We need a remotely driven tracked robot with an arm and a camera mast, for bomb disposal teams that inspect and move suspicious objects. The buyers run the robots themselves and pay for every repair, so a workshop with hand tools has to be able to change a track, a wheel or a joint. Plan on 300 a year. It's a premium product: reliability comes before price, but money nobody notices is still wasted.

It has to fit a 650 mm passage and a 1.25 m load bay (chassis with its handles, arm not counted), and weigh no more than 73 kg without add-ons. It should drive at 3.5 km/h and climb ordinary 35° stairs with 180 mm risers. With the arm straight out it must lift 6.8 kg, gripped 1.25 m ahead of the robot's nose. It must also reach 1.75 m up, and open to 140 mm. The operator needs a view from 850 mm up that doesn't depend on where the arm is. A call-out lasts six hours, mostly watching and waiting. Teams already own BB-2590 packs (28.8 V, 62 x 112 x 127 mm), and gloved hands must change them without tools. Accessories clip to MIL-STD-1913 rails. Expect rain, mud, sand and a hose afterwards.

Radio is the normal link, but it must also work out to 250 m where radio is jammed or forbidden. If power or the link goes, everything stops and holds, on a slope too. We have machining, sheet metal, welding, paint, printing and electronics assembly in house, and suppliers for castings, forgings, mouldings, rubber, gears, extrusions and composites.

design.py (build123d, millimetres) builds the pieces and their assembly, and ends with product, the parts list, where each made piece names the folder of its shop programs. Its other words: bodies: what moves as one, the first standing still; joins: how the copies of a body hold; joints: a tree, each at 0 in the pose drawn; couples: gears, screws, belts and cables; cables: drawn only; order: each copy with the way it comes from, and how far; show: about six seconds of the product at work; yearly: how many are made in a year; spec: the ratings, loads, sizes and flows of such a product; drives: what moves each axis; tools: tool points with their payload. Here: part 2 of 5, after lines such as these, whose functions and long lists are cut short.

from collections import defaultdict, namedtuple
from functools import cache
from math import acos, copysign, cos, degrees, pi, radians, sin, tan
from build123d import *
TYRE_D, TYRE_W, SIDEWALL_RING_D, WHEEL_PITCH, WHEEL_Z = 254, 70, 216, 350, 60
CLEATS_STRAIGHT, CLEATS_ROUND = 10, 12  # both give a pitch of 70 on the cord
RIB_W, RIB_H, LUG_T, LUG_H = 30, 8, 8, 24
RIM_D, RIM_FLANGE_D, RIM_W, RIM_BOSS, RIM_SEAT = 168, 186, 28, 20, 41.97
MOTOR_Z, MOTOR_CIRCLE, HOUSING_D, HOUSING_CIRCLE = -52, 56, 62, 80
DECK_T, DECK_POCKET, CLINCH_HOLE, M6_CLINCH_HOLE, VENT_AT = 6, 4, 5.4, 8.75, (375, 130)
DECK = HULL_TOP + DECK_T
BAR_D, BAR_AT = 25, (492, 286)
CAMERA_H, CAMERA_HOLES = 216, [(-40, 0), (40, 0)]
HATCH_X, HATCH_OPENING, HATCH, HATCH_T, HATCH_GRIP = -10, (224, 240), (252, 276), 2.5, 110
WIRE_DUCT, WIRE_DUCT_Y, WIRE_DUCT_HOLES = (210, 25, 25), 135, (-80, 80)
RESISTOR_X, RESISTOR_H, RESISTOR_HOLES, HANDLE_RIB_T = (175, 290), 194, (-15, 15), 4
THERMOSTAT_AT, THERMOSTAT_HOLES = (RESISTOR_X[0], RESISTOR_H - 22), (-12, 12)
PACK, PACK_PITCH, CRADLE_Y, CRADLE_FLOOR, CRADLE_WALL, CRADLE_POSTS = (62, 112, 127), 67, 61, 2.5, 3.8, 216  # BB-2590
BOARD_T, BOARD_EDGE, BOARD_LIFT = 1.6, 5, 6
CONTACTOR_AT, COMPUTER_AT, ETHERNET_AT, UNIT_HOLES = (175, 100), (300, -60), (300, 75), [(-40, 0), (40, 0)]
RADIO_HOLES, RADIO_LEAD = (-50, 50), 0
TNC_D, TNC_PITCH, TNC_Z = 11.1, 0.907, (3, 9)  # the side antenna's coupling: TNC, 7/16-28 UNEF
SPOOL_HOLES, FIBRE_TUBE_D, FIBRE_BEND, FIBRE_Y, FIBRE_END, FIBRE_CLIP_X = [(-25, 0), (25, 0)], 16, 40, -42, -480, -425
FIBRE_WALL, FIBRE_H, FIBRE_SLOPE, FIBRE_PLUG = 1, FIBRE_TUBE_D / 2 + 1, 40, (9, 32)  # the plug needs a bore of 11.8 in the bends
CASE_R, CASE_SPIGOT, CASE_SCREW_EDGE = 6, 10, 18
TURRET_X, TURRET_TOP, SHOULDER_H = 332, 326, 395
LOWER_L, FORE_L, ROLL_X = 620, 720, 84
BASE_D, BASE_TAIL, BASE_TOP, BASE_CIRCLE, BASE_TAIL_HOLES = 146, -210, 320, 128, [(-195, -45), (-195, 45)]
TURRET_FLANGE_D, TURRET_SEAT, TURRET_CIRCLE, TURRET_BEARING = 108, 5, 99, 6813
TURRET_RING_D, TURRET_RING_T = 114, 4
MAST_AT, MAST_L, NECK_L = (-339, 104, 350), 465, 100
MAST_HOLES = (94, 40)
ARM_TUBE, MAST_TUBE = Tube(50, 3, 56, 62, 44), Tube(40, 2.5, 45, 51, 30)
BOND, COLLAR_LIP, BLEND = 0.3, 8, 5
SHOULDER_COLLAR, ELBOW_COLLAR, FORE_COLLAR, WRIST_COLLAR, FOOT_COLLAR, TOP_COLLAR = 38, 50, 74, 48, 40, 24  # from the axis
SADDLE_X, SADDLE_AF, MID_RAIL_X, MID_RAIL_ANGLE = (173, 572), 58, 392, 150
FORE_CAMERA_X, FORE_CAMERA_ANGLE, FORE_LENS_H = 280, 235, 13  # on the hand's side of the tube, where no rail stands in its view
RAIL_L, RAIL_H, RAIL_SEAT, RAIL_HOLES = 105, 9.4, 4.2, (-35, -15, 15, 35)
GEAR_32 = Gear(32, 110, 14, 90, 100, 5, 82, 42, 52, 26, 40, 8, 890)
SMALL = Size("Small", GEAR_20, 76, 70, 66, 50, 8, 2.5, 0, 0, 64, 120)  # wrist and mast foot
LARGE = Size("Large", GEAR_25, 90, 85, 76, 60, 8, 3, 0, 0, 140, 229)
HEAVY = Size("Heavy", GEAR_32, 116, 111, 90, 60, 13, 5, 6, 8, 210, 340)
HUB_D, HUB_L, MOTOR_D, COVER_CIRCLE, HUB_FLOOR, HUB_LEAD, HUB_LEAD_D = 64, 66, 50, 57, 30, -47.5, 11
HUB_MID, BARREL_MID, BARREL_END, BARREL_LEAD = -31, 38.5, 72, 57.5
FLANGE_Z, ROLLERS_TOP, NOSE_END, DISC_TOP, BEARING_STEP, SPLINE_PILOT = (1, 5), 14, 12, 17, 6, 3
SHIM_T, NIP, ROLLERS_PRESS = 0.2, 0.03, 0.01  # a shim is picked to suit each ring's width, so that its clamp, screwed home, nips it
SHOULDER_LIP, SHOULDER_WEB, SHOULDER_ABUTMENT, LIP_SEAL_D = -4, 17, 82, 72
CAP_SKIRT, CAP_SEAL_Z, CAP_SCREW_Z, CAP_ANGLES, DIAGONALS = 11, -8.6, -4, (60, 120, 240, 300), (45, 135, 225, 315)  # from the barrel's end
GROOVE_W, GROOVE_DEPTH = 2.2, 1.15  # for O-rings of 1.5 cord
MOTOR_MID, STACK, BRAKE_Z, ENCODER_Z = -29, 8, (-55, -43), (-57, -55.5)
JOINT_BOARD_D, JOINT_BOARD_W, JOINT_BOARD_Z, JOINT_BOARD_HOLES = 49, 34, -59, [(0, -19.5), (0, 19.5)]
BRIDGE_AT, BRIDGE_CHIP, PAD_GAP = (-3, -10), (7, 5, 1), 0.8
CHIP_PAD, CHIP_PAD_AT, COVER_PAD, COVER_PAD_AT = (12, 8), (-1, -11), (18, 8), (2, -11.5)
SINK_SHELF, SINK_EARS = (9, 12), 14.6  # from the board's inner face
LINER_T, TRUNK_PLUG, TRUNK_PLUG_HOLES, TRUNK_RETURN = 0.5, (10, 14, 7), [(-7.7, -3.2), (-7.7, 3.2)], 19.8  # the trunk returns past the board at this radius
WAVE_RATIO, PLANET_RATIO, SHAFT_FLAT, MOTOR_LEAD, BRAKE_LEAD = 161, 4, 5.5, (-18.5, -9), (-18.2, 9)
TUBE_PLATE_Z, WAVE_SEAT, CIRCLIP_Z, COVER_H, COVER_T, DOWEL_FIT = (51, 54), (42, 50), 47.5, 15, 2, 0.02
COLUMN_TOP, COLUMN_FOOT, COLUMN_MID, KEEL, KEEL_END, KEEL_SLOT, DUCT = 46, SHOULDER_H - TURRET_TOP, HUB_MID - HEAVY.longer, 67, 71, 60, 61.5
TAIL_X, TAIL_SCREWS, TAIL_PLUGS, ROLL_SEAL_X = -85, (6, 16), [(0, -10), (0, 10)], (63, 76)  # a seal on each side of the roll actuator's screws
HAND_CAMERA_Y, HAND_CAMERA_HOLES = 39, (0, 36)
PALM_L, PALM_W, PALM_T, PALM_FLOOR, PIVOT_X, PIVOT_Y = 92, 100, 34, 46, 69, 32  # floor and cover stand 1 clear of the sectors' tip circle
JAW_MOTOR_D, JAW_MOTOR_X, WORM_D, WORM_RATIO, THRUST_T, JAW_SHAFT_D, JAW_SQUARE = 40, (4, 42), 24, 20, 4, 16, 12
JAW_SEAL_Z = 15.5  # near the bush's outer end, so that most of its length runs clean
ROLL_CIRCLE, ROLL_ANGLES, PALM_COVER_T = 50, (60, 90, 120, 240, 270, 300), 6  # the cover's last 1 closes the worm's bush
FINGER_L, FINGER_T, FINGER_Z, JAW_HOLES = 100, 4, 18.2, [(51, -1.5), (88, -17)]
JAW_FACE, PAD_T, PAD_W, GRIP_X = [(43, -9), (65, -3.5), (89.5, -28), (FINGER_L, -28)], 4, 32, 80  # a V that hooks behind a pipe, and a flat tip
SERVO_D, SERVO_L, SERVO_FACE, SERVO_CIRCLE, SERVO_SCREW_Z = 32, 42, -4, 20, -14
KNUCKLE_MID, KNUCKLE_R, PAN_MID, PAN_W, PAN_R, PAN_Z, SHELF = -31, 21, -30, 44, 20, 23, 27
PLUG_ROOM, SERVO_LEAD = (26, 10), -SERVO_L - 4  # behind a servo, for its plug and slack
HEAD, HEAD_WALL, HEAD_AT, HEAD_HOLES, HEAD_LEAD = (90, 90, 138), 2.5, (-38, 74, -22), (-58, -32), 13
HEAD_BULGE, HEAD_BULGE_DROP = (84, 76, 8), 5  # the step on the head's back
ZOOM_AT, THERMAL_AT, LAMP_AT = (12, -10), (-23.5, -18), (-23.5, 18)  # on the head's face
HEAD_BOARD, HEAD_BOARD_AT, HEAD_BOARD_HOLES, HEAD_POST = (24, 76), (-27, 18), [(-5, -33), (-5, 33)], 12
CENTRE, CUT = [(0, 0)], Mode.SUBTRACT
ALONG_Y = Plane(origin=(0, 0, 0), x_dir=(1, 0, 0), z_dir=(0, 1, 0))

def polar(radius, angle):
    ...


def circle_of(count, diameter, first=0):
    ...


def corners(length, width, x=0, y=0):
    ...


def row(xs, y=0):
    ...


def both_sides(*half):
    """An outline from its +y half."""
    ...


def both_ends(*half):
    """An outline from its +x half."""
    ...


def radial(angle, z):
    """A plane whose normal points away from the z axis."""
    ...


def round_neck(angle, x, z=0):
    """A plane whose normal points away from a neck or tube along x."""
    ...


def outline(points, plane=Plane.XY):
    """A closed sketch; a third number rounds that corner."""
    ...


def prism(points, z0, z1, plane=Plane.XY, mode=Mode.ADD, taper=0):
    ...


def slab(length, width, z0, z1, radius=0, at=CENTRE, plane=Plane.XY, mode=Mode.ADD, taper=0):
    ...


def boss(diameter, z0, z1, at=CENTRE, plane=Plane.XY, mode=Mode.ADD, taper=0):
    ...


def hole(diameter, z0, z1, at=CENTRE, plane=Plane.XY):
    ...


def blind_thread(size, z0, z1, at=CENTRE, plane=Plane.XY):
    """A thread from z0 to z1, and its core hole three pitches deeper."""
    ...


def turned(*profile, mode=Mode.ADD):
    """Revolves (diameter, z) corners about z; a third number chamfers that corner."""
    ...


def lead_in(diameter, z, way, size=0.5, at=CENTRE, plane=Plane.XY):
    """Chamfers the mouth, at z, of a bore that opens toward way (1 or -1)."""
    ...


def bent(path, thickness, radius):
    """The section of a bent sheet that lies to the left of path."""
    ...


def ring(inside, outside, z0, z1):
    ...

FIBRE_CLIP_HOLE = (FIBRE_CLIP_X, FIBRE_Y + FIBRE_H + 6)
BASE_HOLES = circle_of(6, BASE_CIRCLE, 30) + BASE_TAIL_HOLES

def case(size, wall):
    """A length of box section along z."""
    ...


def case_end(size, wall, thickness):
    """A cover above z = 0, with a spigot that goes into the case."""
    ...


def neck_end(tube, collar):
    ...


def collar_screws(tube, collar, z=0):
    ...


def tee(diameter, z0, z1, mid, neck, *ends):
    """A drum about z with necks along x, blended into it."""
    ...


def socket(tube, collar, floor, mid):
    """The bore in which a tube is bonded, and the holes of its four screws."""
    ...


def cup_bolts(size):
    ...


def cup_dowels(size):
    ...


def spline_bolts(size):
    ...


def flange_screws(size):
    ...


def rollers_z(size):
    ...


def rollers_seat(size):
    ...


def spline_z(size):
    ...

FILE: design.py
def cup_foot(size):
    return spline_z(size)[1] - size.gear.length


def barrel_end(size):
    return BARREL_END + size.deeper


COLUMN_BOLTS = [polar(COVER_CIRCLE / 2, turn + angle) for turn in (0, 180) for angle in (-36, -14, 14, 36)]  # where a spanner reaches past the shoulder's hub
COLUMN_DOWELS = circle_of(2, COVER_CIRCLE, 60)


def hub_inside(size):  # nose for the crossed roller bearing, motor bore and wave shaft seat
    end, seat, nose = -HUB_L - size.longer, rollers_z(size)[0], size.nose + ROLLERS_PRESS
    turned((0, 0), (size.nose + 4, 0), (size.nose + 4, seat, 0.5), (nose, seat), (nose, NOSE_END, 0.5), (0, NOSE_END))
    turned((0, end), (MOTOR_D, end), (MOTOR_D, -2), (18, -2), (18, 7), (21, 7), (21, NOSE_END), (0, NOSE_END), mode=CUT)
    lead_in(MOTOR_D, end, -1)
    lead_in(21, NOSE_END, 1, 0.3)
    hole(size.gear.bolt, -2, NOSE_END, cup_bolts(size))
    hole(3 - DOWEL_FIT, -2, NOSE_END, cup_dowels(size))


def barrel_throat(size):
    return size.gear.pilot + 1


def barrel_mouth(size):
    lead_in(size.bore, barrel_end(size), 1)
    for angle in CAP_ANGLES:
        hole(4.5, 0, size.barrel / 2, plane=radial(angle, barrel_end(size) + CAP_SCREW_Z))


def barrel_inside(size):  # the bearing goes in from the hub's side; the circular spline is screwed to the web behind it
    face, seat, step, throat, web = FLANGE_Z[1], rollers_seat(size), size.bearing - BEARING_STEP, barrel_throat(size), spline_z(size)[0]
    hole(size.barrel + 0.4, 0, face)
    turned((0, face), (seat, face), (seat, ROLLERS_TOP), (step, ROLLERS_TOP), (step, DISC_TOP + 1), (throat, DISC_TOP + 1), (throat, web),
           (size.bore, web), (size.bore, BARREL_END), (0, BARREL_END), mode=CUT)
    lead_in(seat, face, -1, 0.3)
    blind_thread(size.screw, face, face + 7, flange_screws(size))
    blind_thread(size.gear.spline_bolt, web, TUBE_PLATE_Z[1] - 21.5, spline_bolts(size))
    barrel_mouth(size)


def hub_lead(tube):
    """Where the harness leaves a hub, inside its tube's wall."""
    return max(HUB_LEAD, HUB_MID + (HUB_LEAD_D - tube.d) / 2)


def link_hub(size, tube, collar):
    end, mid = -HUB_L - size.longer, HUB_MID - size.longer
    with BuildPart() as hub:
        add(tee(HUB_D, end, 0, mid, tube.neck, neck_end(tube, collar)))
        hub_inside(size)
        socket(tube, collar, HUB_FLOOR, mid)
        hole(HUB_LEAD_D, 0, HUB_FLOOR, [(0, hub_lead(tube) - size.longer)], Plane.YZ)
        blind_thread(3, end, end + 8, circle_of(4, COVER_CIRCLE, 45))
    return hub.part


def make_shoulder_hub():
    return link_hub(HEAVY, ARM_TUBE, SHOULDER_COLLAR)


def make_elbow_hub():
    return link_hub(LARGE, ARM_TUBE, ELBOW_COLLAR)


def make_mast_hub():
    return link_hub(SMALL, MAST_TUBE, FOOT_COLLAR)


def make_wrist_hub():
    """The front neck holds the roll actuator, the tail the hand's board."""
    axis, mouth = [(0, HUB_MID)], ROLL_X + SERVO_FACE
    with BuildPart() as hub:
        add(tee(HUB_D, -HUB_L, 0, HUB_MID, ARM_TUBE.neck, mouth, TAIL_X))
        hub_inside(SMALL)
        hole(MOTOR_D, 36, mouth, axis, Plane.YZ)
        for x in ROLL_SEAL_X:
            hole(MOTOR_D + 2 * GROOVE_DEPTH, x - GROOVE_W / 2, x + GROOVE_W / 2, axis, Plane.YZ)
        hole(47, 29, 36, axis, Plane.YZ)
        hole(MOTOR_D, TAIL_X, -36, axis, Plane.YZ)
        lead_in(MOTOR_D, mouth, 1, at=axis, plane=Plane.YZ)
        lead_in(MOTOR_D, TAIL_X, -1, at=axis, plane=Plane.YZ)
        hole(12, -36, 36, [(0, HUB_LEAD)], Plane.YZ)
        for angle in DIAGONALS:
            hole(4.5, 0, HUB_D / 2, plane=round_neck(angle, ROLL_X + SERVO_SCREW_Z, HUB_MID))
        for plane in tail_screws():
            hole(3.4, 0, HUB_D / 2, plane=plane)
        blind_thread(3, -HUB_L, 8 - HUB_L, circle_of(4, COVER_CIRCLE, 45))
    return hub.part


def tail_screws():
    return [round_neck(0, TAIL_X + x, HUB_MID) for x in TAIL_SCREWS] + [round_neck(180, TAIL_X + TAIL_SCREWS[0], HUB_MID)]


def make_turret_hub():
    """Its land runs in the ball bearing in the arm's base, which shares the arm's tilt with the crossed rollers."""
    land, _, _, width = BALL_BEARINGS[TURRET_BEARING]
    top = TURRET_TOP - BASE_TOP - HUB_L
    with BuildPart() as hub:
        turned((0, -HUB_L), (HUB_D, -HUB_L, 0.5), (HUB_D, top), (land, top + 0.5), (land, top + width + 1.5), (HUB_D, top + width + 2), (HUB_D, 0), (0, 0))
        hub_inside(LARGE)
        blind_thread(4, -HUB_L, 14 - HUB_L, COLUMN_BOLTS)
        hole(4 - DOWEL_FIT, -HUB_L, 10 - HUB_L, COLUMN_DOWELS)
    return hub.part


def barrel_floor(size):
    return size.bore / 2 + 4


def link_barrel(size, collar):
    with BuildPart() as barrel:
        add(tee(size.barrel, FLANGE_Z[0], BARREL_END, BARREL_MID, ARM_TUBE.neck, neck_end(ARM_TUBE, collar)))
        barrel_inside(size)
        socket(ARM_TUBE, collar, barrel_floor(size), BARREL_MID)
        hole(6.5, 0, barrel_floor(size), [(0, BARREL_LEAD)], Plane.YZ)
    return barrel.part


def make_elbow_barrel():
    return link_barrel(LARGE, FORE_COLLAR)


def make_wrist_barrel():
    return link_barrel(SMALL, WRIST_COLLAR)


def make_turret_barrel():
    top, face, room = TURRET_TOP - HUB_L - DECK - TURRET_SEAT, FLANGE_Z[1], LARGE.barrel + 0.6
    with BuildPart() as barrel:
        turned((room, top, 0.5), (TURRET_FLANGE_D - 0.05, top, 0.5), (TURRET_FLANGE_D - 0.05, top + 14, 0.5), (LARGE.barrel + 6, top + 14), (LARGE.barrel + 6, face + 8, 0.5), (LARGE.barrel, face + 8),
               (LARGE.barrel, BARREL_END), (0, BARREL_END), (0, face), (room, face))
        barrel_inside(LARGE)
        blind_thread(5, top, top + 9.5, circle_of(6, TURRET_CIRCLE))
        hole(6.5, 0, LARGE.barrel, plane=radial(0, BARREL_LEAD))
    return barrel.part


def make_shoulder_barrel():
    """The barrel with the turret's column; x points down. A keel carries the harness from the column to the cap.
    The turret's whole torque tilts this joint, so its bearing goes in from the cap's side, against a lip that is one piece with the barrel."""
    axis, end, seat, floor = [(0, COLUMN_MID)], barrel_end(HEAVY), rollers_seat(HEAVY), rollers_z(HEAVY)[0]
    with BuildPart() as barrel:
        for length, width, top in ((KEEL, 16, KEEL_END), (COLUMN_FOOT, HUB_D, SHOULDER_WEB)):
            with BuildSketch(Plane.XY.offset(SHOULDER_LIP)) as drum:
                Circle(HEAVY.barrel / 2)
                Rectangle(length, width, align=(Align.MIN, Align.CENTER))
                fillet([v for v in drum.vertices() if 40 < v.X < length - 1 and abs(v.Y) > 1], 8.5)
            extrude(amount=top - SHOULDER_LIP)
        boss(HEAVY.barrel, KEEL_END, end)
        with BuildSketch(Plane.YZ.offset(COLUMN_TOP)):
            with Locations(*axis):
                Circle(HUB_D / 2)
                Rectangle(HUB_D, SHOULDER_LIP - COLUMN_MID, align=(Align.CENTER, Align.MIN))
        extrude(amount=COLUMN_FOOT - COLUMN_TOP)
        boss(MOTOR_D - 0.1, COLUMN_FOOT, COLUMN_FOOT + 2, axis, Plane.YZ)
        hole(45, COLUMN_FOOT - COVER_H + COVER_T, COLUMN_FOOT + 2, axis, Plane.YZ)
        for diameter, holes in ((4.5, COLUMN_BOLTS), (4 + DOWEL_FIT, COLUMN_DOWELS)):
            hole(diameter, COLUMN_TOP, COLUMN_FOOT, [(y, COLUMN_MID + z) for y, z in holes], Plane.YZ)
        turned((0, SHOULDER_LIP), (LIP_SEAL_D, SHOULDER_LIP), (LIP_SEAL_D, floor - 0.5), (SHOULDER_ABUTMENT, floor - 0.5), (SHOULDER_ABUTMENT, floor), (seat, floor),
               (seat, SHOULDER_WEB), (HEAVY.bore, SHOULDER_WEB), (HEAVY.bore, end), (0, end), mode=CUT)
        lead_in(LIP_SEAL_D, SHOULDER_LIP, -1)
        lead_in(seat, SHOULDER_WEB, 1)
        blind_thread(HEAVY.screw, SHOULDER_WEB, SHOULDER_WEB - 11.5, spline_bolts(HEAVY))
        barrel_mouth(HEAVY)
        slab(7, 14, HEAVY.bore / 2 - 2, KEEL, 3.5, [(0, KEEL_SLOT)], Plane.YZ, CUT)
        hole(6.5, COLUMN_MID + 19, KEEL_END, [(DUCT, 0)])
    return barrel.part


DUCT_LID = [(KEEL - 8.9, KEEL_END), (KEEL, KEEL_END), (KEEL, KEEL_SLOT - 12.5), (KEEL + 1.5, KEEL_SLOT - 12.5), (KEEL + 1.5, KEEL_END + 1.5), (KEEL - 8.9, KEEL_END + 1.5)]


def make_duct_lid():
    with BuildPart() as lid:
        prism(DUCT_LID, -8, 8, Plane.XZ)
    return lid.part


def make_mast_barrel():
    """The barrel on its pedestal; x points down."""
    foot = MAST_AT[2] - DECK
    with BuildPart() as barrel:
        with BuildSketch(Plane.XY.offset(1)) as stand:
            Circle(SMALL.barrel / 2)
            Polygon(*both_sides((0, -25), (foot - 8, -25), (foot - 8, -55), (foot, -55)), align=None)
            fillet([v for v in stand.vertices() if abs(abs(v.Y) - 25) < 0.01], 8.5)
        extrude(amount=BARREL_END - 1)
        barrel_inside(SMALL)
        hole(6.5, 0, foot, plane=radial(0, BARREL_LEAD))
        blind_thread(12, foot, foot - 10, plane=radial(0, BARREL_LEAD))  # for the mast's socket
        hole(6.6, foot - 8, foot, corners(*MAST_HOLES, 0, BARREL_MID), Plane.YZ)
    return barrel.part


def make_arm_base():
    """z = 0 is the deck."""
    top, (_, _, seat, width) = BASE_TOP - DECK, BALL_BEARINGS[TURRET_BEARING]
    floor = top - width - 1
    with BuildPart() as base:
        boss(BASE_D, 0, top)
        prism(both_sides((0, BASE_D / 2), (-50, BASE_D / 2, 40), (-100, 60, 40), (BASE_TAIL, 60, 12)), 0, top)
        slab(110, 96, 0, top - 4, 12, [(-125, 0)], mode=CUT)
        turned((0, 0), (TURRET_FLANGE_D, 0), (TURRET_FLANGE_D, TURRET_SEAT), (seat - 6, TURRET_SEAT), (seat - 6, floor), (seat, floor), (seat, top), (0, top), mode=CUT)
        lead_in(TURRET_FLANGE_D, 0, -1)
        lead_in(seat, top, 1)
        hole(5.5, TURRET_SEAT, top, circle_of(6, TURRET_CIRCLE))
        turned((111.8, 0), (117.2, 0), (117.2, 1.5), (111.8, 1.5), mode=CUT)  # for an O-ring 112 x 2
        hole(6.6, 0, top, BASE_HOLES)
        hole(11, 13, top, BASE_HOLES)
    return base.part


def make_turret_ring():
    """Holds the turret's upper bearing and its seal."""
    spigot, bore = BALL_BEARINGS[TURRET_BEARING][2] - 0.05, LIP_SEAL_D
    with BuildPart() as piece:
        turned((bore, 0), (spigot - 6, 0), (spigot - 6, -1), (spigot, -1, 0.3), (spigot, 0), (TURRET_RING_D, 0), (TURRET_RING_D, TURRET_RING_T, 1), (bore, TURRET_RING_T, 0.5))
        hole(5.5, 0, TURRET_RING_T, circle_of(6, TURRET_CIRCLE))
        lead_in(5.5, TURRET_RING_T, 1, 2.85, circle_of(6, TURRET_CIRCLE))
    return piece.part


# ---------------------------------------------------------------- joint parts

def cap(size):
    """Closes the barrel, whose end is z = 0. Its threads are blind, as they lie outside the O-ring."""
    skirt, groove, low, high = size.bore - 0.1, size.bore - 2 * GROOVE_DEPTH, CAP_SEAL_Z - GROOVE_W / 2, CAP_SEAL_Z + GROOVE_W / 2
    with BuildPart() as piece:
        turned((size.bore - 21, -CAP_SKIRT), (skirt, -CAP_SKIRT, 0.5), (skirt, low), (groove, low), (groove, high), (skirt, high), (skirt, 0), (size.barrel, 0),
               (size.barrel, 2.5, 1.5), (0, 2.5), (0, 0), (size.bore - 21, 0))
        for angle in CAP_ANGLES:
            blind_thread(4, size.bore / 2, size.bore / 2 - 6.6, plane=radial(angle, CAP_SCREW_Z))
    return piece.part


def tube_plate(size):  # lies on the circular spline, and holds the harness tube and the trunk's plug
    with BuildPart() as plate:
        boss(size.gear.spline - 0.4, *TUBE_PLATE_Z)
        hole(8.1, *TUBE_PLATE_Z)
        hole(2.5, *TUBE_PLATE_Z, TRUNK_PLUG_HOLES)
        hole(size.gear.spline_bolt + 0.5, *TUBE_PLATE_Z, spline_bolts(size))
        hole(size.gear.spline / 5, *TUBE_PLATE_Z, circle_of(4, size.gear.spline / 2 + 3, 45))
        if size is HEAVY:  # the trunk bends down into the keel here
            slab(14, 8, *TUBE_PLATE_Z, 2, [(size.gear.spline / 2, 0)], mode=CUT)
    return plate.part


def bearing_flange(size):
    """Holds the lip seal. Screwed home, its spigot nips the crossed rollers' outer ring through a shim."""
    (back, face), nip = FLANGE_Z, rollers_z(size)[0] - SHIM_T + NIP
    with BuildPart() as flange:
        turned((size.bearing - 4, back, 0.5), (size.barrel, back), (size.barrel, face), (size.bearing - 0.05, face), (size.bearing - 0.05, nip, 0.3), (size.bearing - 4, nip))
        hole(size.screw + 0.2, back, face, flange_screws(size))
    return flange.part


def make_heavy_bearing_flange():
    """Carries and centres the circular spline, whose sixteen bolts draw it onto the crossed rollers' outer ring"""
    spigot, nip, top, pilot, room = HEAVY.bearing - 0.03, ROLLERS_TOP + SHIM_T - NIP, spline_z(HEAVY)[0], GEAR_32.pilot + 0.02, GEAR_32.cup + 4
    with BuildPart() as flange:
        turned((SHOULDER_ABUTMENT, nip), (spigot, nip, 0.3), (spigot, SHOULDER_WEB), (GEAR_32.spline, SHOULDER_WEB, 0.5), (GEAR_32.spline, top, 0.5), (pilot, top, 0.5),
               (pilot, top - SPLINE_PILOT - 0.5), (room, top - SPLINE_PILOT - 0.5), (room, SHOULDER_WEB + 1), (SHOULDER_ABUTMENT, SHOULDER_WEB + 1))
        hole(HEAVY.screw + 0.5, SHOULDER_WEB, top, spline_bolts(HEAVY))
    return flange.part


def cup_holes(size, z0, z1):
    hole(size.gear.bolt * 1.1, z0, z1, cup_bolts(size))
    hole(3 + DOWEL_FIT, z0, z1, cup_dowels(size))


def clamp_disc(size):  # screwed home on the nose, it nips the bearing's inner ring through a shim; it centres the flexspline
    step, rim, nip, foot, spigot = size.nose - 0.03, size.nose + 4, ROLLERS_TOP + SHIM_T - NIP, cup_foot(size), size.gear.bore - 0.05
    riser = [(size.gear.boss, DISC_TOP), (size.gear.boss, foot, 0.3)] * (foot > DISC_TOP)
    with BuildPart() as disc:
        turned((17.5, NOSE_END), (step, NOSE_END, 0.3), (step, nip), (rim, nip), (rim, DISC_TOP, 0.3), *riser, (spigot, foot), (spigot, foot + 2.5, 0.3), (17.5, foot + 2.5))
        cup_holes(size, NOSE_END, foot)
    return disc.part


def make_heavy_cap():
    return cap(HEAVY)


def make_large_cap():
    return cap(LARGE)


def make_small_cap():
    return cap(SMALL)


def make_heavy_tube_plate():
    return tube_plate(HEAVY)


def make_large_tube_plate():
    return tube_plate(LARGE)


def make_small_tube_plate():
    return tube_plate(SMALL)


def make_large_bearing_flange():
    return bearing_flange(LARGE)


def make_small_bearing_flange():
    return bearing_flange(SMALL)


def make_heavy_clamp_disc():
    return clamp_disc(HEAVY)


def make_large_clamp_disc():
    return clamp_disc(LARGE)


def make_small_clamp_disc():
    return clamp_disc(SMALL)


def make_hub_cover():
    spigot, groove = MOTOR_D - 0.1, MOTOR_D - 2 * GROOVE_DEPTH
    with BuildPart() as cover:
        turned((45, -4.5), (spigot, -4.5, 0.3), (spigot, -3.2), (groove, -3.2), (groove, -1), (spigot, -1), (spigot, 0), (HUB_D, 0), (HUB_D, COVER_H, 0.5),
               (0, COVER_H), (0, COVER_H - COVER_T), (45, COVER_H - COVER_T))
        hole(3.4, 0, COVER_H, circle_of(4, COVER_CIRCLE, 45))
    return cover.part


def make_motor_shield():  # z = 0 is the motor's middle
    with BuildPart() as shield:
        turned((47, 4), (MOTOR_D - 0.05, 4, 0.3), (MOTOR_D - 0.05, 14, 0.3), (18, 14), (18, 13), (20.99, 13), (20.99, 8, 0.3), (47, 8))
        hole(3, 8, 14, JOINT_BOARD_HOLES)
        hole(4.5, 8, 14, [MOTOR_LEAD])
    return shield.part


def shaft_flat(z0, z1, mode=CUT):
    """The driving flat of a 12 mm shaft; with Mode.ADD, its mate in a bore."""
    slab(1, 6, z0, z1, at=[(SHAFT_FLAT + (0.5 if mode == CUT else 0.52), 0)], mode=mode)


def rotor_shaft(longer):
    with BuildPart() as shaft:
        turned((9, -50 - longer), (12.01, -50 - longer, 0.3), (12.01, -37 - longer), (14, -37 - longer), (14, -21), (12.01, -21), (12.01, -7, 0.3), (9, -7))
        shaft_flat(-50 - longer, BRAKE_Z[1] - longer)
        shaft_flat(-15, -7)
    return shaft.part


def make_rotor_shaft():
    return rotor_shaft(0)


def make_long_rotor_shaft():
    return rotor_shaft(HEAVY.longer)


def wave_shaft(deeper):
    seat, end, clip = (z + deeper for z in (*WAVE_SEAT, CIRCLIP_Z))
    with BuildPart() as shaft:
        turned((9, -6), (12.01, -6, 0.3), (12.01, NOSE_END), (14, NOSE_END), (14, seat), (12, seat),
               (12, clip), (11.5, clip), (11.5, clip + 1.1), (12, clip + 1.1), (12, end, 0.3), (9, end))  # DIN 471 12 x 1
        shaft_flat(seat + 0.5, end)
    return shaft.part


def make_wave_shaft():
    return wave_shaft(0)


def make_long_wave_shaft():
    return wave_shaft(HEAVY.deeper)


def make_harness_tube():
    return ring(7, 8, ENCODER_Z[0], TUBE_PLATE_Z[1] - LINER_T)


def make_long_harness_tube():
    return ring(7, 8, ENCODER_Z[0] - HEAVY.longer, TUBE_PLATE_Z[1] + HEAVY.deeper - LINER_T)


def make_joint_board():  # its slot lets it on and off the wired trunk, and the leads pass its flats
    with BuildPart() as board:
        boss(JOINT_BOARD_D, 0, BOARD_T)
        slab(JOINT_BOARD_W, JOINT_BOARD_D + 2, 0, BOARD_T, mode=Mode.INTERSECT)
        hole(7.6, 0, BOARD_T, row((0, TRUNK_RETURN)))
        slab(JOINT_BOARD_W, 5.4, 0, BOARD_T, at=[(-JOINT_BOARD_W / 2, 0)], mode=CUT)
        hole(3.2, 0, BOARD_T, JOINT_BOARD_HOLES)
    return board.part


SINK_FOOT, SINK_TOP = BOARD_T + BRIDGE_CHIP[2] + PAD_GAP, HUB_L + JOINT_BOARD_Z + COVER_H - COVER_T - PAD_GAP


def make_heat_sink():
    """Stands on the joint board's two screws. Its block leads the bridge's heat into the hub's cover, and its shelf holds the trunk's plug"""
    (under, shelf), end, leg, block = SINK_SHELF, 22.3, 16.7, (-16, -7.5)
    with BuildPart() as sink:
        prism([(-3, -end, 2.5), (3, -end, 2.5), (3, block[0], 2.2), (12, block[0], 1), (12, -3.5, 1), (-3.5, -3.5, 3), (-3.5, 3.5, 3), (8, 3.5, 1), (8, 7, 2), (3, 12, 3),
               (3, end, 2.5), (-3, end, 2.5), (-3, 11, 3), (-10.5, 5.5, 1), (-10.5, -5.5, 1), (-7.5, -7, 2.2), (-7.5, block[0], 1), (-3, block[0], 2.2)], BOARD_T, SINK_TOP)
        prism([(-end - 1, BOARD_T), (-leg, BOARD_T), (-leg, SINK_FOOT), (-6, SINK_FOOT), (-6, under), (leg, under), (leg, BOARD_T), (end + 1, BOARD_T), (end + 1, SINK_EARS), (leg, SINK_EARS),
               (leg, shelf), (block[1], shelf), (block[1], SINK_TOP), (block[0], SINK_TOP), (block[0], SINK_EARS), (-end - 1, SINK_EARS)], -end, end, Plane.YZ, Mode.INTERSECT)
        hole(3.2, BOARD_T, SINK_EARS, JOINT_BOARD_HOLES)
        hole(2.5, under, shelf, TRUNK_PLUG_HOLES)
    return sink.part


# ---------------------------------------------------------------- links

def link_tube(tube, length, floors, collars):
    """A tube along x between two sockets, tapped for the collars' screws."""
    boss(tube.d, floors[0], length - floors[1], plane=Plane.YZ)
    hole(tube.d - 2 * tube.wall, 0, length, plane=Plane.YZ)
    for plane in collar_screws(tube, collars[0]) + collar_screws(tube, length - collars[1] - tube.collar_l):
        hole(5, 0, tube.d, plane=plane)


def make_lower_tube():
    with BuildPart() as tube:
        link_tube(ARM_TUBE, LOWER_L, (HUB_FLOOR, HUB_FLOOR), (SHOULDER_COLLAR, ELBOW_COLLAR))
    return tube.part


def make_forearm_tube():
    with BuildPart() as tube:
        link_tube(ARM_TUBE, FORE_L, (barrel_floor(LARGE), barrel_floor(SMALL)), (FORE_COLLAR, WRIST_COLLAR))
        hole(3, 0, ARM_TUBE.d, row(RAIL_HOLES), round_neck(MID_RAIL_ANGLE, MID_RAIL_X))
        hole(8, 0, ARM_TUBE.d, plane=round_neck(FORE_CAMERA_ANGLE, FORE_CAMERA_X))
    return tube.part


def make_mast_tube():
    with BuildPart() as tube:
        link_tube(MAST_TUBE, MAST_L, (HUB_FLOOR, KNUCKLE_R), (FOOT_COLLAR, TOP_COLLAR))
    return tube.part


def collar(tube):
    """A hoop over a socket's mouth, with a lip that closes on the tube."""
    mouth, end = tube.collar_l - COLLAR_LIP, tube.collar_l
    with BuildPart() as hoop:
        turned((tube.neck + 0.2, 0, 0.5), (tube.collar - 2.5, 0), (tube.collar, 4), (tube.collar, mouth), (tube.d + 5, end), (tube.d + 0.4, end), (tube.d + 0.4, mouth), (tube.neck + 0.2, mouth))
        for angle in DIAGONALS:
            hole(5.5, 0, tube.collar, plane=radial(angle, end / 2))
    return hoop.part


def make_arm_collar():
    return collar(ARM_TUBE)


def make_mast_collar():
    return collar(MAST_TUBE)


SADDLE_SECTION = circle_of(8, SADDLE_AF / cos(pi / 8), 22.5)


def make_rail_saddle():
    with BuildPart() as saddle:
        prism(SADDLE_SECTION, -RAIL_L / 2, RAIL_L / 2, Plane.YZ)
        hole(ARM_TUBE.d + BOND, -RAIL_L, RAIL_L, plane=Plane.YZ)
        hole(3, -SADDLE_AF, SADDLE_AF, row(RAIL_HOLES), ALONG_Y)
    return saddle.part


# ---------------------------------------------------------------- hand

def make_tail_cap():
    """z points backward; the spigot carries the hand's board."""
    spigot, groove = MOTOR_D - 0.1, MOTOR_D - 2 * GROOVE_DEPTH
    with BuildPart() as tail:
        turned((32.5, -24), (spigot, -24, 0.5), (spigot, -22.2), (groove, -22.2), (groove, -20), (spigot, -20), (spigot, 0),
               (ARM_TUBE.neck, 0), (ARM_TUBE.neck, 6, 3), (0, 6), (0, 0), (32.5, 0))
        hole(12, 0, 6, TAIL_PLUGS)
        blind_thread(3, -24, -17, [p[::-1] for p in JOINT_BOARD_HOLES])
        for angle, z in ((90, TAIL_SCREWS[0]), (90, TAIL_SCREWS[1]), (270, TAIL_SCREWS[0])):
            blind_thread(3, MOTOR_D / 2, MOTOR_D / 2 - 5.8, plane=radial(angle, -z))
    return tail.part


STRAP_T = 2
STRAP_PATH = [(TAIL_X, ARM_TUBE.neck / 2), (-56, ARM_TUBE.neck / 2), (-34, HAND_CAMERA_Y - STRAP_T), (46, HAND_CAMERA_Y - STRAP_T)]


def make_camera_strap():
    with BuildPart() as strap:
        prism(bent(STRAP_PATH, STRAP_T, STRAP_T), -12, 12)
        hole(3.4, 0, HAND_CAMERA_Y, row([TAIL_X + x for x in TAIL_SCREWS]), ALONG_Y)
        hole(3.4, 0, HAND_CAMERA_Y, row(HAND_CAMERA_HOLES), ALONG_Y)
    return strap.part


ROLL_HOLES = [polar(ROLL_CIRCLE / 2, angle) for angle in ROLL_ANGLES]
PALM_HOLES, JAW_MOTOR_HOLES = corners(88, 27) + corners(28, 27), corners(30, 10)
PIVOTS = [(PIVOT_X, -PIVOT_Y), (PIVOT_X, PIVOT_Y)]


def make_palm():
    face, drum = JAW_MOTOR_X[1], JAW_MOTOR_D / 2 + 2
    with BuildPart() as palm:
        with BuildSketch(Plane.YZ) as section:
            Rectangle(PALM_W, PALM_T)
            Circle(drum)
            fillet([v for v in section.vertices() if abs(v.X) < drum], 10.5)
        extrude(amount=PALM_FLOOR)
        slab(PALM_W, PALM_T, PALM_FLOOR, PALM_L, plane=Plane.YZ)
        prism(both_sides((5, 29), (42, PALM_W / 2, 30), (PALM_L, PALM_W / 2)), -PALM_T, PALM_T, mode=Mode.INTERSECT)
        boss(ARM_TUBE.neck, 0, 5, plane=Plane.YZ)
        hole(JAW_MOTOR_D + 0.1, 0, face, plane=Plane.YZ)
        lead_in(JAW_MOTOR_D + 0.1, 0, -1, plane=Plane.YZ)
        slab(PALM_W - 6, 20, PALM_FLOOR, PALM_L, 5.5, plane=Plane.YZ, mode=CUT)
        hole(WORM_D + 5, PALM_FLOOR, PALM_L, plane=Plane.YZ)
        hole(9, face, PALM_FLOOR, plane=Plane.YZ)
        hole(3.4, face, PALM_FLOOR, JAW_MOTOR_HOLES, Plane.YZ)
        hole(3.4, 0, 5, ROLL_HOLES, Plane.YZ)
        hole(JAW_SHAFT_D + 6, -PALM_T, PALM_T, PIVOTS)
        blind_thread(3, PALM_L, PALM_L - 7, PALM_HOLES, Plane.YZ)
    return palm.part


def make_palm_cover():
    with BuildPart() as cover:
        slab(PALM_W, PALM_T, 0, PALM_COVER_T, 2)
        hole(3.4, 0, PALM_COVER_T, PALM_HOLES)
        hole(11, 0, PALM_COVER_T - 1)
    return cover.part


def make_jaw_shaft():
    """A keyway for the worm wheel, and at each end an O-ring's groove and a square for a finger."""
    end, journal = FINGER_Z + FINGER_T - 0.2, JAW_SHAFT_D - 0.03
    with BuildPart() as shaft:
        turned((0, -end), (journal, -end, 0.3), (journal, end, 0.3), (0, end))
        for way in (-1, 1):
            groove, low, high = JAW_SHAFT_D - 2 * GROOVE_DEPTH, way * JAW_SEAL_Z - GROOVE_W / 2, way * JAW_SEAL_Z + GROOVE_W / 2
            turned((groove, low), (JAW_SHAFT_D + 2, low), (JAW_SHAFT_D + 2, high), (groove, high), mode=CUT)
            slab(18, 4, way * FINGER_Z, way * end, at=circle_of(2, JAW_SQUARE + 4, 90), mode=CUT)
            slab(4, 18, way * FINGER_Z, way * end, at=circle_of(2, JAW_SQUARE + 4), mode=CUT)
            blind_thread(4, way * end, way * (end - 8.5))
        slab(18, 5, 5, 9, 2.5, plane=radial(270, 0), mode=CUT)  # DIN 6885 A 5 x 5
    return shaft.part


def make_finger():
    """x = 0 is the pivot; y points away from the other finger."""
    with BuildPart() as finger:
        prism([(-14, -14, 13), (14, -14, 8), (30, -3, 10), *[(x, y, 1) for x, y in JAW_FACE], (FINGER_L, -21, 3), (68, 14, 20), (32, 19, 30), (-14, 13, 12)], 0, FINGER_T)
        prism([(16, -2, 2), (31, 5, 2), (31, 12, 2), (16, 10, 2)], 0, FINGER_T, mode=CUT)
        prism([(37, 4, 2), (62, 4, 2), (62, 9, 2), (37, 12, 2)], 0, FINGER_T, mode=CUT)
        slab(JAW_SQUARE + 0.15, JAW_SQUARE + 0.15, 0, FINGER_T, 0.6, mode=CUT)
        hole(4.5, 0, FINGER_T, JAW_HOLES)
    return finger.part


JAW_SECTION = [*JAW_FACE, (FINGER_L, -22), (74, 4), (JAW_FACE[0][0], 4)]


def make_jaw():
    with BuildPart() as jaw:
        prism(JAW_SECTION, -FINGER_Z, FINGER_Z)
        hole(4, -FINGER_Z, FINGER_Z, JAW_HOLES)
    return jaw.part


def make_jaw_pad():
    section = [p[:2] for p in bent(JAW_FACE[::-1], PAD_T, 0)]
    face = [Vector(p) for p in section[len(JAW_FACE):]]
    grooves = [tuple(a + (b - a).normalized() * run)[:2] for a, b in zip(face, face[1:]) for run in range(4, round((b - a).length) - 2, 4)]
    with BuildPart() as pad:
        prism(section, 0, PAD_W / 2, taper=0.6)
        boss(1.6, 0, PAD_W / 2, grooves, mode=CUT, taper=-0.6)
        mirror(about=Plane.XY)
    return pad.part


# ---------------------------------------------------------------- mast top and head

def servo_seat(radius):
    hole(SERVO_D, -SERVO_L, SERVO_FACE)
    hole(PLUG_ROOM[0], -SERVO_L - PLUG_ROOM[1], -SERVO_L)
    lead_in(SERVO_D, SERVO_FACE, 1)
    hole(3.4, -radius - 1, radius + 1, plane=radial(90, SERVO_SCREW_Z))

def make_mast_knuckle():
    with BuildPart() as knuckle:
        boss(2 * KNUCKLE_R, 2 * KNUCKLE_MID - SERVO_FACE, SERVO_FACE)
        prism(both_sides((0, KNUCKLE_R), (4, KNUCKLE_R), (TOP_COLLAR, 23)), 2 * KNUCKLE_MID - SERVO_FACE, SERVO_FACE)
        boss(MAST_TUBE.neck, TOP_COLLAR, neck_end(MAST_TUBE, TOP_COLLAR), [(0, KNUCKLE_MID)], Plane.YZ)
        socket(MAST_TUBE, TOP_COLLAR, KNUCKLE_R, KNUCKLE_MID)
        servo_seat(KNUCKLE_R)
        hole(6.5, 0, KNUCKLE_R, [(0, SERVO_LEAD)], Plane.YZ)
    return knuckle.part


def make_pan_housing():
    """Holds the tilt servo on z and the pan servo on x, which points down the neck."""
    face, axis = NECK_L - SHELF, [(0, PAN_MID)]
    with BuildPart() as housing:
        boss(2 * PAN_R, 2 * PAN_MID - SERVO_FACE, SERVO_FACE)
        prism(both_sides((0, PAN_R), (11, PAN_R, 9), (16, PAN_W / 2), (face - 2, PAN_W / 2, 2)), 2 * PAN_MID - SERVO_FACE, SERVO_FACE)
        servo_seat(PAN_R)
        hole(SERVO_D, face - SERVO_L, face, axis, Plane.YZ)
        lead_in(SERVO_D, face - 2, 1, at=axis, plane=Plane.YZ)
        hole(PLUG_ROOM[0], face - SERVO_L - PLUG_ROOM[1], face, axis, Plane.YZ)
        hole(6.5, 0, face - SERVO_L, [(0, -SERVO_L - 0.5)], Plane.YZ)
        hole(3.4, -PAN_W, PAN_W, plane=round_neck(0, face + SERVO_SCREW_Z, PAN_MID))
    return housing.part


def servo_leg(plane=Plane.XY, z0=0, z1=5):
    hole(3.4, z0, z1, circle_of(4, SERVO_CIRCLE, 45), plane)
    hole(9, z0, z1, plane=plane)


def make_neck_bracket():
    with BuildPart() as bracket:
        prism(both_sides((-17, 17, 16), (SHELF, 17)), 0, 5)
        prism(both_ends((17, 5), (17, PAN_Z + 17, 16)), SHELF - 5, SHELF, Plane.YZ)
        servo_leg()
        servo_leg(Plane.YZ.shift_origin((0, 0, PAN_Z)), SHELF - 5, SHELF)
    return bracket.part


HEAD_FLOOR = HEAD_AT[1] - HEAD[1] / 2
HEAD_SCREWS = row(HEAD_HOLES, ZOOM_AT[0] - HEAD_AT[2])


def make_head_bracket():
    with BuildPart() as bracket:
        prism([(-17, -17, 16), (17, -17, 16), (17, HEAD_FLOOR), (-98, HEAD_FLOOR), (-98, 12, 4), (-17, 15, 12)], 0, 5)
        prism([(-98, 0), (17, 0), (17, 46), (-98, 46)], HEAD_FLOOR - 5, HEAD_FLOOR, ALONG_Y)
        servo_leg()
        hole(4.5, HEAD_FLOOR - 5, HEAD_FLOOR, HEAD_SCREWS, ALONG_Y)
        lead_in(4.5, HEAD_FLOOR - 5, -1, 2.25, HEAD_SCREWS, ALONG_Y)
    return bracket.part


def make_head_shell():
    """z runs forward, y up, x to the left."""
    with BuildPart() as shell:
        case(HEAD, HEAD_WALL)
        hole(4.5, -HEAD[1], 0, [(ZOOM_AT[0], HEAD_AT[0] - x) for x in HEAD_HOLES] + [(HEAD_AT[2] - HEAD_LEAD, HEAD_AT[0])], ALONG_Y)
        hole(3.4, -HEAD[1], 0, [(HEAD_BOARD_AT[0] + x, HEAD_BOARD_AT[1] + y) for x, y in HEAD_BOARD_HOLES], ALONG_Y)
    return shell.part


def make_head_board():
    with BuildPart() as board:
        slab(*HEAD_BOARD, 0, BOARD_T)
        hole(3.2, 0, BOARD_T, HEAD_BOARD_HOLES)
    return board.part


def make_head_back():
    with BuildPart() as back:
        case_end(HEAD, HEAD_WALL, 4)
        slab(*HEAD_BULGE[:2], 4, 4 + HEAD_BULGE[2], CASE_R, [(0, HEAD_BULGE_DROP)])
        slab(HEAD_BULGE[0] - 20, HEAD_BULGE[1] - 10, 0, HEAD_BULGE[2], 7, [(0, HEAD_BULGE_DROP)], mode=CUT)
    return back.part


def make_head_bezel():
    with BuildPart() as bezel:
        case_end(HEAD, HEAD_WALL, 8)
        hole(36, 0, 8, [ZOOM_AT])
        hole(42.4, 4, 8, [ZOOM_AT])
        hole(17, 0, 8, [THERMAL_AT, LAMP_AT])
    return bezel.part


# ---------------------------------------------------------------- bought parts

SCREW_KINDS = {"Cap screw": "ISO4762", "Button screw": "ISO7380", "Sunk screw": "ISO10642", "Hex bolt": "ISO4017"}
HEADS = {"Cap screw": {3: (5.5, 3), 4: (7, 4), 5: (8.5, 5), 6: (10, 6), 8: (13, 8)}, "Button screw": {2.5: (4.7, 1.4), 3: (5.7, 1.65), 4: (7.6, 2.2), 5: (9.5, 2.75), 6: (10.5, 3.3)},
         "Sunk screw": {4: (8.96, 2.48), 5: (11.2, 3.1)}, "Hex bolt": {4: (7, 2.8)}}
BALL_BEARINGS = {6801: (12, 14.9, 21, 5), 6004: (20, 27, 42, 12), 6205: (25, 33.6, 52, 15), 6813: (65, 71, 85, 10)}


def hexagon(across, z0, z1, mode=Mode.ADD):
    prism(circle_of(6, across / cos(pi / 6)), z0, z1, mode=mode)


def make_screw(kind, size, length):
    head, height = HEADS[kind][size]
    shank = (0, -length), (size, -length, 0.1 * size)
    with BuildPart() as screw:
        if kind == "Hex bolt":
            turned(*shank, (size, 0), (0, 0))
            hexagon(head, 0, height)
        elif kind == "Sunk screw":
            turned(*shank, (size, -height), (head, 0), (0, 0))
            hexagon(0.6 * size, -height / 2, 0, CUT)
        else:
            crown = [(head, 0.15 * height), (0.9 * head, 0.45 * height), (0.55 * head, height)] if kind == "Button screw" else [(head, height, 0.08 * size)]
            turned(*shank, (size, 0), (head, 0), *crown, (0, height))
            hexagon((0.6 if kind == "Button screw" else 0.8) * size, 0.45 * height, height, CUT)
    return screw.part


def nut(size, across, height, collar=0):
    with BuildPart() as piece:
        hexagon(across, 0, height)
        if collar:
            turned((0, height), (0.94 * across, height), (0.8 * across, collar), (0, collar))
        hole(size, 0, 2 * height)
    return piece.part


def make_flange_bolt(length):
    with BuildPart() as bolt:
        turned((0, -length), (8, -length, 0.8), (8, 0), (17, 0), (17, 1.2), (12, 2.4), (0, 2.4))
        hexagon(13, 1, 8)
    return bolt.part


def make_rim_nut():
    with BuildPart() as piece:
        add(nut(8, 13, 7, 9.4))
        turned((8, 0), (17, 0), (17, 1.2), (12, 2.4), (8, 2.4))
    return piece.part


def make_axle_nut():
    return nut(16, 24, 14.8, 19.6)


def make_clinch_nut():
    with BuildPart() as clinch:
        turned((4, -0.9), (CLINCH_HOLE, -0.9), (CLINCH_HOLE, 0), (7.9, 0), (7.9, 2), (4, 2))
    return clinch.part


def blind_nut(size, shank, body):
    """A self-clinching nut with a closed end, which lets no water through."""
    with BuildPart() as clinch:
        turned((size, -1.4), (shank, -1.4), (shank, 0), (body, 0), (body, 3.2), (size + 2, 3.2), (size + 2, 10, 0.5), (0, 10), (0, 8), (size, 8))
    return clinch.part


def make_hatch_nut():
    return blind_nut(4, CLINCH_HOLE, 7.9)


def make_foot_nut():
    return blind_nut(6, M6_CLINCH_HOLE, 11.1)


def dowel(size, length):
    with BuildPart() as pin:
        turned((0, 0), (size, 0, 0.1 * size), (size, length, 0.1 * size), (0, length))
    return pin.part


def make_circlip():
    with BuildPart() as clip:
        boss(15.4, 0, 1)
        slab(4, 8, 0, 1, 1.5, [(7.2, 0)])
        hole(11.5, 0, 1)
        slab(10, 1.2, 0, 1, at=[(8, 0)], mode=CUT)
        hole(1.7, 0, 1, [(7.3, -2.3), (7.3, 2.3)])
    return clip.part


def make_wire_duct():
    length, width, height = WIRE_DUCT
    with BuildPart() as duct:
        slab(length, width, 0, height)
        slab(length, width - 3, 2, height - 1.5, mode=CUT)
        slab(length, 9, 2, height, mode=CUT)
        hole(4.5, 0, 2, row(WIRE_DUCT_HOLES))
    return duct.part


def make_braking_resistor():  # SOT-227
    with BuildPart() as resistor:
        slab(38, 25, 0, 2, 4)
        slab(21, 25, 2, 12)
        hole(4.2, 0, 2, row(RESISTOR_HOLES))
    return resistor.part


def make_thermostat():
    with BuildPart() as thermostat:
        slab(31, 8, 0, 1, 4)
        boss(16, 0, 11)
        hole(3.4, 0, 1, row(THERMOSTAT_HOLES))
    return thermostat.part


def make_bar_plug():
    with BuildPart() as plug:
        turned((BAR_D - 10, -12), (BAR_D - 5.92, -12, 1), (BAR_D - 5.92, 0), (BAR_D, 0), (BAR_D, 2, 1), (0, 2), (0, 0), (BAR_D - 10, 0))
    return plug.part


def raceway(diameter, width):
    return (diameter, 0.3 * width), (diameter + 0.3 * width, 0.35 * width), (diameter + 0.3 * width, 0.65 * width), (diameter, 0.7 * width)


def make_inner_ring(number):
    bore, split_d, _, width = BALL_BEARINGS[number]
    with BuildPart() as inner:
        turned((bore, 0), (split_d, 0), *raceway(split_d, width), (split_d, width), (bore, width))
    return inner.part


def make_outer_ring(number):
    _, split_d, outside, width = BALL_BEARINGS[number]
    land = outside - (split_d - BALL_BEARINGS[number][0])
    with BuildPart() as outer:
        turned((split_d + 0.1, 0.3), (land, 0.3), (land, 0), (outside, 0), (outside, width), (land, width), (land, width - 0.3), (split_d + 0.1, width - 0.3),
               *raceway(split_d + 0.1, width)[::-1])
    return outer.part


def make_key(width, length):
    with BuildPart() as key:
        slab(length, width + 0.02, 0, width, (width + 0.02) / 2)
    return key.part


def make_o_ring(bore, cord=1.5):
    with BuildPart() as seal:
        Torus((bore + cord) / 2, cord / 2)
    return seal.part


def make_thumb_screw():
    with BuildPart() as screw:
        turned((0, -16), (4, -16, 0.4), (4, 0), (8, 0), (8, 6), (16, 6, 0.5), (16, 9.5, 0.5), (0, 9.5))
    return screw.part


def make_pack_post():
    with BuildPart() as post:
        hexagon(7, 0, PACK[2])
        boss(4, -8, 0)
        hole(4, PACK[2] - 15, PACK[2])
    return post.part


def make_hatch_handle():
    with BuildPart() as handle:
        with BuildLine(Plane.XZ):
            FilletPolyline((-HATCH_GRIP / 2, 0), (-HATCH_GRIP / 2, 22), (HATCH_GRIP / 2, 22), (HATCH_GRIP / 2, 0), radius=12)
        with BuildSketch():
            with Locations((-HATCH_GRIP / 2, 0)):
                Circle(4)
        sweep()
        hole(4, 0, 8, row((-HATCH_GRIP / 2, HATCH_GRIP / 2)))
    return handle.part


def tyre_body():
    """Its bore is stretched over the rim, and its beads are squeezed between the flanges."""
    half, crown, bead = TYRE_W / 2, TYRE_D / 2, RIM_W + 1
    revolve(outline(both_sides((RIM_D / 2 - 2.5, bead), (RIM_FLANGE_D / 2 + 1, bead), (RIM_FLANGE_D / 2 + 6, half, 6), (crown, half, 12)), Plane.XZ), Axis.Z)
    with Locations((0, 0, -half), (0, 0, half)):  # a moulded ring in each sidewall
        Torus(SIDEWALL_RING_D / 2, 1.5, mode=CUT)


def make_tyre():
    with BuildPart() as tyre:
        tyre_body()
        turned(*both_sides((TYRE_D - 2 * RIB_H - 2, RIB_W / 2 + 1), (TYRE_D + 2, RIB_W / 2 + 2)), mode=CUT)
    return tyre.part


def make_drive_tyre():
    with BuildPart() as tyre:
        tyre_body()
        with BuildSketch():
            with PolarLocations(TYRE_D / 2, CLEATS_ROUND, 180 / CLEATS_ROUND):
                Polygon(*both_sides((-RIB_H - 0.5, -4.8), (1, -7.5)), align=None)
        extrude(amount=TYRE_W, both=True, mode=CUT)
    return tyre.part


def make_track_motor():
    with BuildPart() as motor:
        turned((16.2, 3), (39.95, 3, 0.5), (39.95, 0), (68, 0, 1), (68, -52), (90, -52, 2), (90, -98, 2), (64, -98), (64, -122, 2), (0, -122), (0, -20), (16.2, -20))
        hole(5, -10, 0, circle_of(4, MOTOR_CIRCLE, 45))
    return motor.part


def make_track_motor_shaft():
    with BuildPart() as shaft:
        turned((0, -20), (16, -20), (16, 9), (11.99, 9), (11.99, 26.5, 0.5), (4, 26.5), (4, 16), (0, 16))
        slab(14, 4, 4, 7.5, 2, plane=radial(0, 18))
    return shaft.part


def make_battery():
    with BuildPart() as pack:
        slab(*PACK[:2], 0, PACK[2], 4)
        boss(22, PACK[2], PACK[2] + 8, [(0, 36)])
        prism(bent([(-22, PACK[2]), (-22, PACK[2] + 24), (22, PACK[2] + 24), (22, PACK[2])], 1.5, 8), 22, 42, Plane.XZ)  # the pull strap
    return pack.part


def flanged_unit(length, width, height, radius, fins=0):
    """A bought unit on a foot with two holes."""
    with BuildPart() as unit:
        slab(92, min(width, 60), 0, 3, 4)
        slab(length, width, 3, height, radius)
        if fins:
            slab(length, 4, height - 8, height, at=[(0, 8 * k - 4 * (fins - 1)) for k in range(fins)], mode=CUT)
        hole(4.5, 0, 3, UNIT_HOLES)
    return unit.part


def make_contactor():
    return flanged_unit(56, 44, 58, 20)


def make_computer():
    return flanged_unit(68, 130, 45, 3, 14)


def make_ethernet_switch():
    return flanged_unit(66, 90, 28, 3)


def make_driving_camera():
    with BuildPart() as camera:
        slab(110, 36, 0, 20, 8)
        boss(28, 20, 26)
        boss(22, 20, 23, row((-36, 36)))
        hole(17, 21, 26, row((-36, 0, 36)))
        hole(4, 0, 9, CAMERA_HOLES)
    return camera.part


def make_radio():
    with BuildPart() as radio:
        slab(170, 44, 0, 70, 3)
        slab(30, 44, 0, 18, mode=CUT)
        hole(5, 0, 12, row(RADIO_HOLES))
    return radio.part


def panel_part(thread, depth, *profile):
    """A round part that screws into a wall at z = 0."""
    turned((0, -depth), (thread, -depth), (thread, 0), *profile)


def make_top_antenna():
    with BuildPart() as antenna:
        panel_part(10, 6, (13, 0), (13, 22, 2), (0, 22))
        boss(11, 0, 125, plane=Plane((0, 0, 16), z_dir=(-sin(radians(6)), 0, cos(radians(6)))))
    return antenna.part


def make_antenna_socket():
    with BuildPart() as jack:
        panel_part(10, 6, (TNC_D, 0), (TNC_D, TNC_Z[1], 0.5), (0, TNC_Z[1]))
        hexagon(14, 0, 2)
    return jack.part


def make_side_antenna():
    face = TNC_Z[1]
    with BuildPart() as antenna:
        turned((0, face), (10.5, face), (10.5, face + 1), (8, face + 1), (8, face + 2.5), (14, face + 2.5), (14, face + 16, 2), (0, face + 16))
        whip = Plane((0, 0, face + 9), z_dir=(*polar(1, 76), 0))
        boss(9, 0, 80, plane=whip)
        boss(13, 80, 204, plane=whip)
    return antenna.part


def make_antenna_nut():
    """Captive on the antenna's elbow: it turns while the whip stands still."""
    back, face = TNC_Z
    with BuildPart() as coupling:
        turned((TNC_D, back), (15, back, 0.5), (15, face + 2.2, 0.5), (8.2, face + 2.2), (8.2, face + 1), (TNC_D, face + 1))
    return coupling.part


def make_stop_button():
    with BuildPart() as button:
        panel_part(16, 24, (24, 0), (24, 8), (38, 8), (38, 17, 4), (0, 19))
    return button.part


def make_main_switch():
    with BuildPart() as switch:
        panel_part(16, 24, (22, 0), (22, 5, 1), (0, 5))
        slab(6, 20, 5, 14, 2)
    return switch.part


def make_binding_post():
    with BuildPart() as post:
        panel_part(6, 12, (12, 0), (12, 4), (10, 4), (9, 13, 1), (0, 13))
    return post.part


def make_payload_port():
    with BuildPart() as port:
        panel_part(12, 12, (22, 0), (22, 3), (18, 3), (18, 8), (21, 8), (21, 22, 2), (0, 22))
    return port.part


def make_vent():
    with BuildPart() as vent:
        panel_part(12, 8, (17, 0), (17, 5, 1.5), (0, 5))
    return vent.part


def make_tail_plug():
    with BuildPart() as plug:
        panel_part(12, 8, (17, 0), (17, 4), (14, 4), (14, 8), (18, 8), (18, 22), (15, 22), (14, 36), (8, 46), (0, 46))
    return plug.part


def make_fibre_spool():
    """It stands still: the fibre is drawn from the inside of the winding, through the funnel in its back."""
    with BuildPart() as spool:
        turned((5, 0), (86, 0), (86, 2), (76, 2), (76, 52), (86, 52), (86, 54), (0, 54), (0, 40), (30, 40), (30, 14))
        hole(5, 0, 10, SPOOL_HOLES)
    return spool.part


def make_tube_clip():
    with BuildPart() as clip:
        boss(2 * FIBRE_H, -6, 6, [(0, FIBRE_H)], Plane.YZ)
        slab(12, FIBRE_H + 12, 0, 2, at=[(0, FIBRE_H / 2 + 6)])
        hole(FIBRE_TUBE_D, -6, 6, [(0, FIBRE_H)], Plane.YZ)
        hole(4.5, 0, 2, [(0, FIBRE_CLIP_HOLE[1] - FIBRE_Y)])
    return clip.part


def make_fibre_bush():
    """Slit, so that it goes over the fibre once the plug is through the tube."""
    with BuildPart() as bush:
        add(flanged_bush(6, FIBRE_TUBE_D - 2 * FIBRE_WALL + 1, FIBRE_TUBE_D, 10, 2))
        slab(FIBRE_TUBE_D, 0.5, -10, 2, at=[(FIBRE_TUBE_D / 2, 0)], mode=CUT)
    return bush.part


def make_payload_module():
    with BuildPart() as module:
        slab(60, 40, -35, 0, 3)
        hole(3, -7, 0, row((-20, 20)))
    return module.part


def make_hand_camera():
    with BuildPart() as camera:
        slab(40, 22, -12, 48, 5, [(0, 11)], Plane.YZ)
        boss(16, 48, 54, row((-9, 9), 11), Plane.YZ)
        hole(12, 52, 54, row((-9, 9), 11), Plane.YZ)
        hole(3, 0, 6, row(HAND_CAMERA_HOLES))
    return camera.part


def make_forearm_camera():
    with BuildPart() as camera:
        slab(18, FORE_LENS_H + 7, -13, 13, 6, [(0, (FORE_LENS_H + 7) / 2)], Plane.YZ)
        hole(9, 11, 13, [(0, FORE_LENS_H)], Plane.YZ)
        boss(8, -6, 0)
    return camera.part


def make_zoom_camera():
    """z runs forward from the head's middle; the lens is on the axis."""
    floor = HEAD_WALL - HEAD[1] / 2 - ZOOM_AT[1]
    with BuildPart() as camera:
        slab(50, 60, -34, 56, 2, [(0, floor + 30)])
        boss(34, 56, 71)
        hole(4, floor, floor + 7, [(0, HEAD_AT[0] - x) for x in HEAD_HOLES], ALONG_Y)
    return camera.part


def head_module(length):
    with BuildPart() as module:
        turned((0, -length), (19, -length), (19, 0), (16.9, 0), (16.9, 7), (13, 7), (12, 5.5), (0, 5.5))
    return module.part


def make_flexspline(size):
    gear, foot, top = size.gear, cup_foot(size), spline_z(size)[1] - 1
    with BuildPart() as cup:
        turned((gear.bore, foot), (gear.boss, foot), (gear.boss, foot + 2.4), (gear.cup, foot + 2.4), (gear.cup, top), (gear.cup - 1.4, top), (gear.cup - 1.4, foot + 3), (gear.bore, foot + 3))
        cup_holes(size, foot, foot + 3)
    return cup.part


def make_circular_spline(size):
    gear, (seat, top) = size.gear, spline_z(size)
    with BuildPart() as spline:
        boss(gear.spline - 0.05, seat, top)
        boss(gear.pilot, seat - SPLINE_PILOT, seat)
        hole(gear.cup + 0.2, seat - SPLINE_PILOT, top)
        hole(gear.spline_bolt + 0.5, seat, top, spline_bolts(size))
    return spline.part


def make_wave_generator(size):
    (seat, top), rim, web = WAVE_SEAT, size.gear.cup - 1.6, size.gear.cup - 18
    low = top + 1 - size.gear.thick
    with BuildPart() as plug:
        turned((12.02, seat), (web, seat), (web, low), (rim, low), (rim, top), (web, top), (web, seat + 3), (20, seat + 3), (20, CIRCLIP_Z), (12.02, CIRCLIP_Z))
        shaft_flat(seat + 0.7, CIRCLIP_Z, Mode.ADD)
    return plug.part


def make_roller_ring(size, outer):
    pitch = (size.nose + size.bearing) / 2
    return ring(pitch, size.bearing, *rollers_z(size)) if outer else ring(size.nose, pitch - 0.1, *rollers_z(size))


def make_liner(size):
    """Runs the whole length of the harness tube and on through the board, so that the cores meet no edge of steel or laminate.
    Its flared end is caught between the tube and the trunk's plug."""
    back, front = JOINT_BOARD_Z - BOARD_T - 2 - size.longer, TUBE_PLATE_Z[1] + size.deeper
    with BuildPart() as liner:
        turned((6, back), (7.02, back), (7.02, front - LINER_T), (7.9, front - LINER_T), (7.9, front), (6, front))
    return liner.part


def make_bridge_chip():
    with BuildPart() as chip:
        slab(*BRIDGE_CHIP[:2], 0, BRIDGE_CHIP[2])
    return chip.part


def make_chip_pad():
    """Beds round the chip and onto the copper beside it."""
    with BuildPart() as pad:
        slab(*CHIP_PAD, 0, 2, at=[CHIP_PAD_AT])
        slab(*BRIDGE_CHIP[:2], 0, BRIDGE_CHIP[2], at=[BRIDGE_AT], mode=CUT)
    return pad.part


def make_cover_pad():
    with BuildPart() as pad:
        slab(*COVER_PAD, 0, 1, at=[COVER_PAD_AT])
    return pad.part


def make_planet_carrier():
    with BuildPart() as carrier:
        turned((13.5, -6), (40, -6), (40, -3), (17, -3), (17, 7), (13.5, 7))
        boss(5, -7, -6, circle_of(3, 30))
        boss(14.8, -14, -7, circle_of(3, 30))
    return carrier.part


def make_sun_gear():
    with BuildPart() as gear:
        add(ring(12.04, 14.8, -14.5, -7))
        shaft_flat(-14.5, -7, Mode.ADD)
    return gear.part


def make_stator(stack):
    half = stack / 2
    with BuildPart() as stator:
        turned(*both_sides((30, half), (32, half), (32, half + 3.5, 1), (46, half + 3.5, 1), (46, half), (MOTOR_D - 0.04, half)))
    return stator.part


def make_rotor(stack):
    return ring(14.05, 29, -stack / 2, stack / 2)
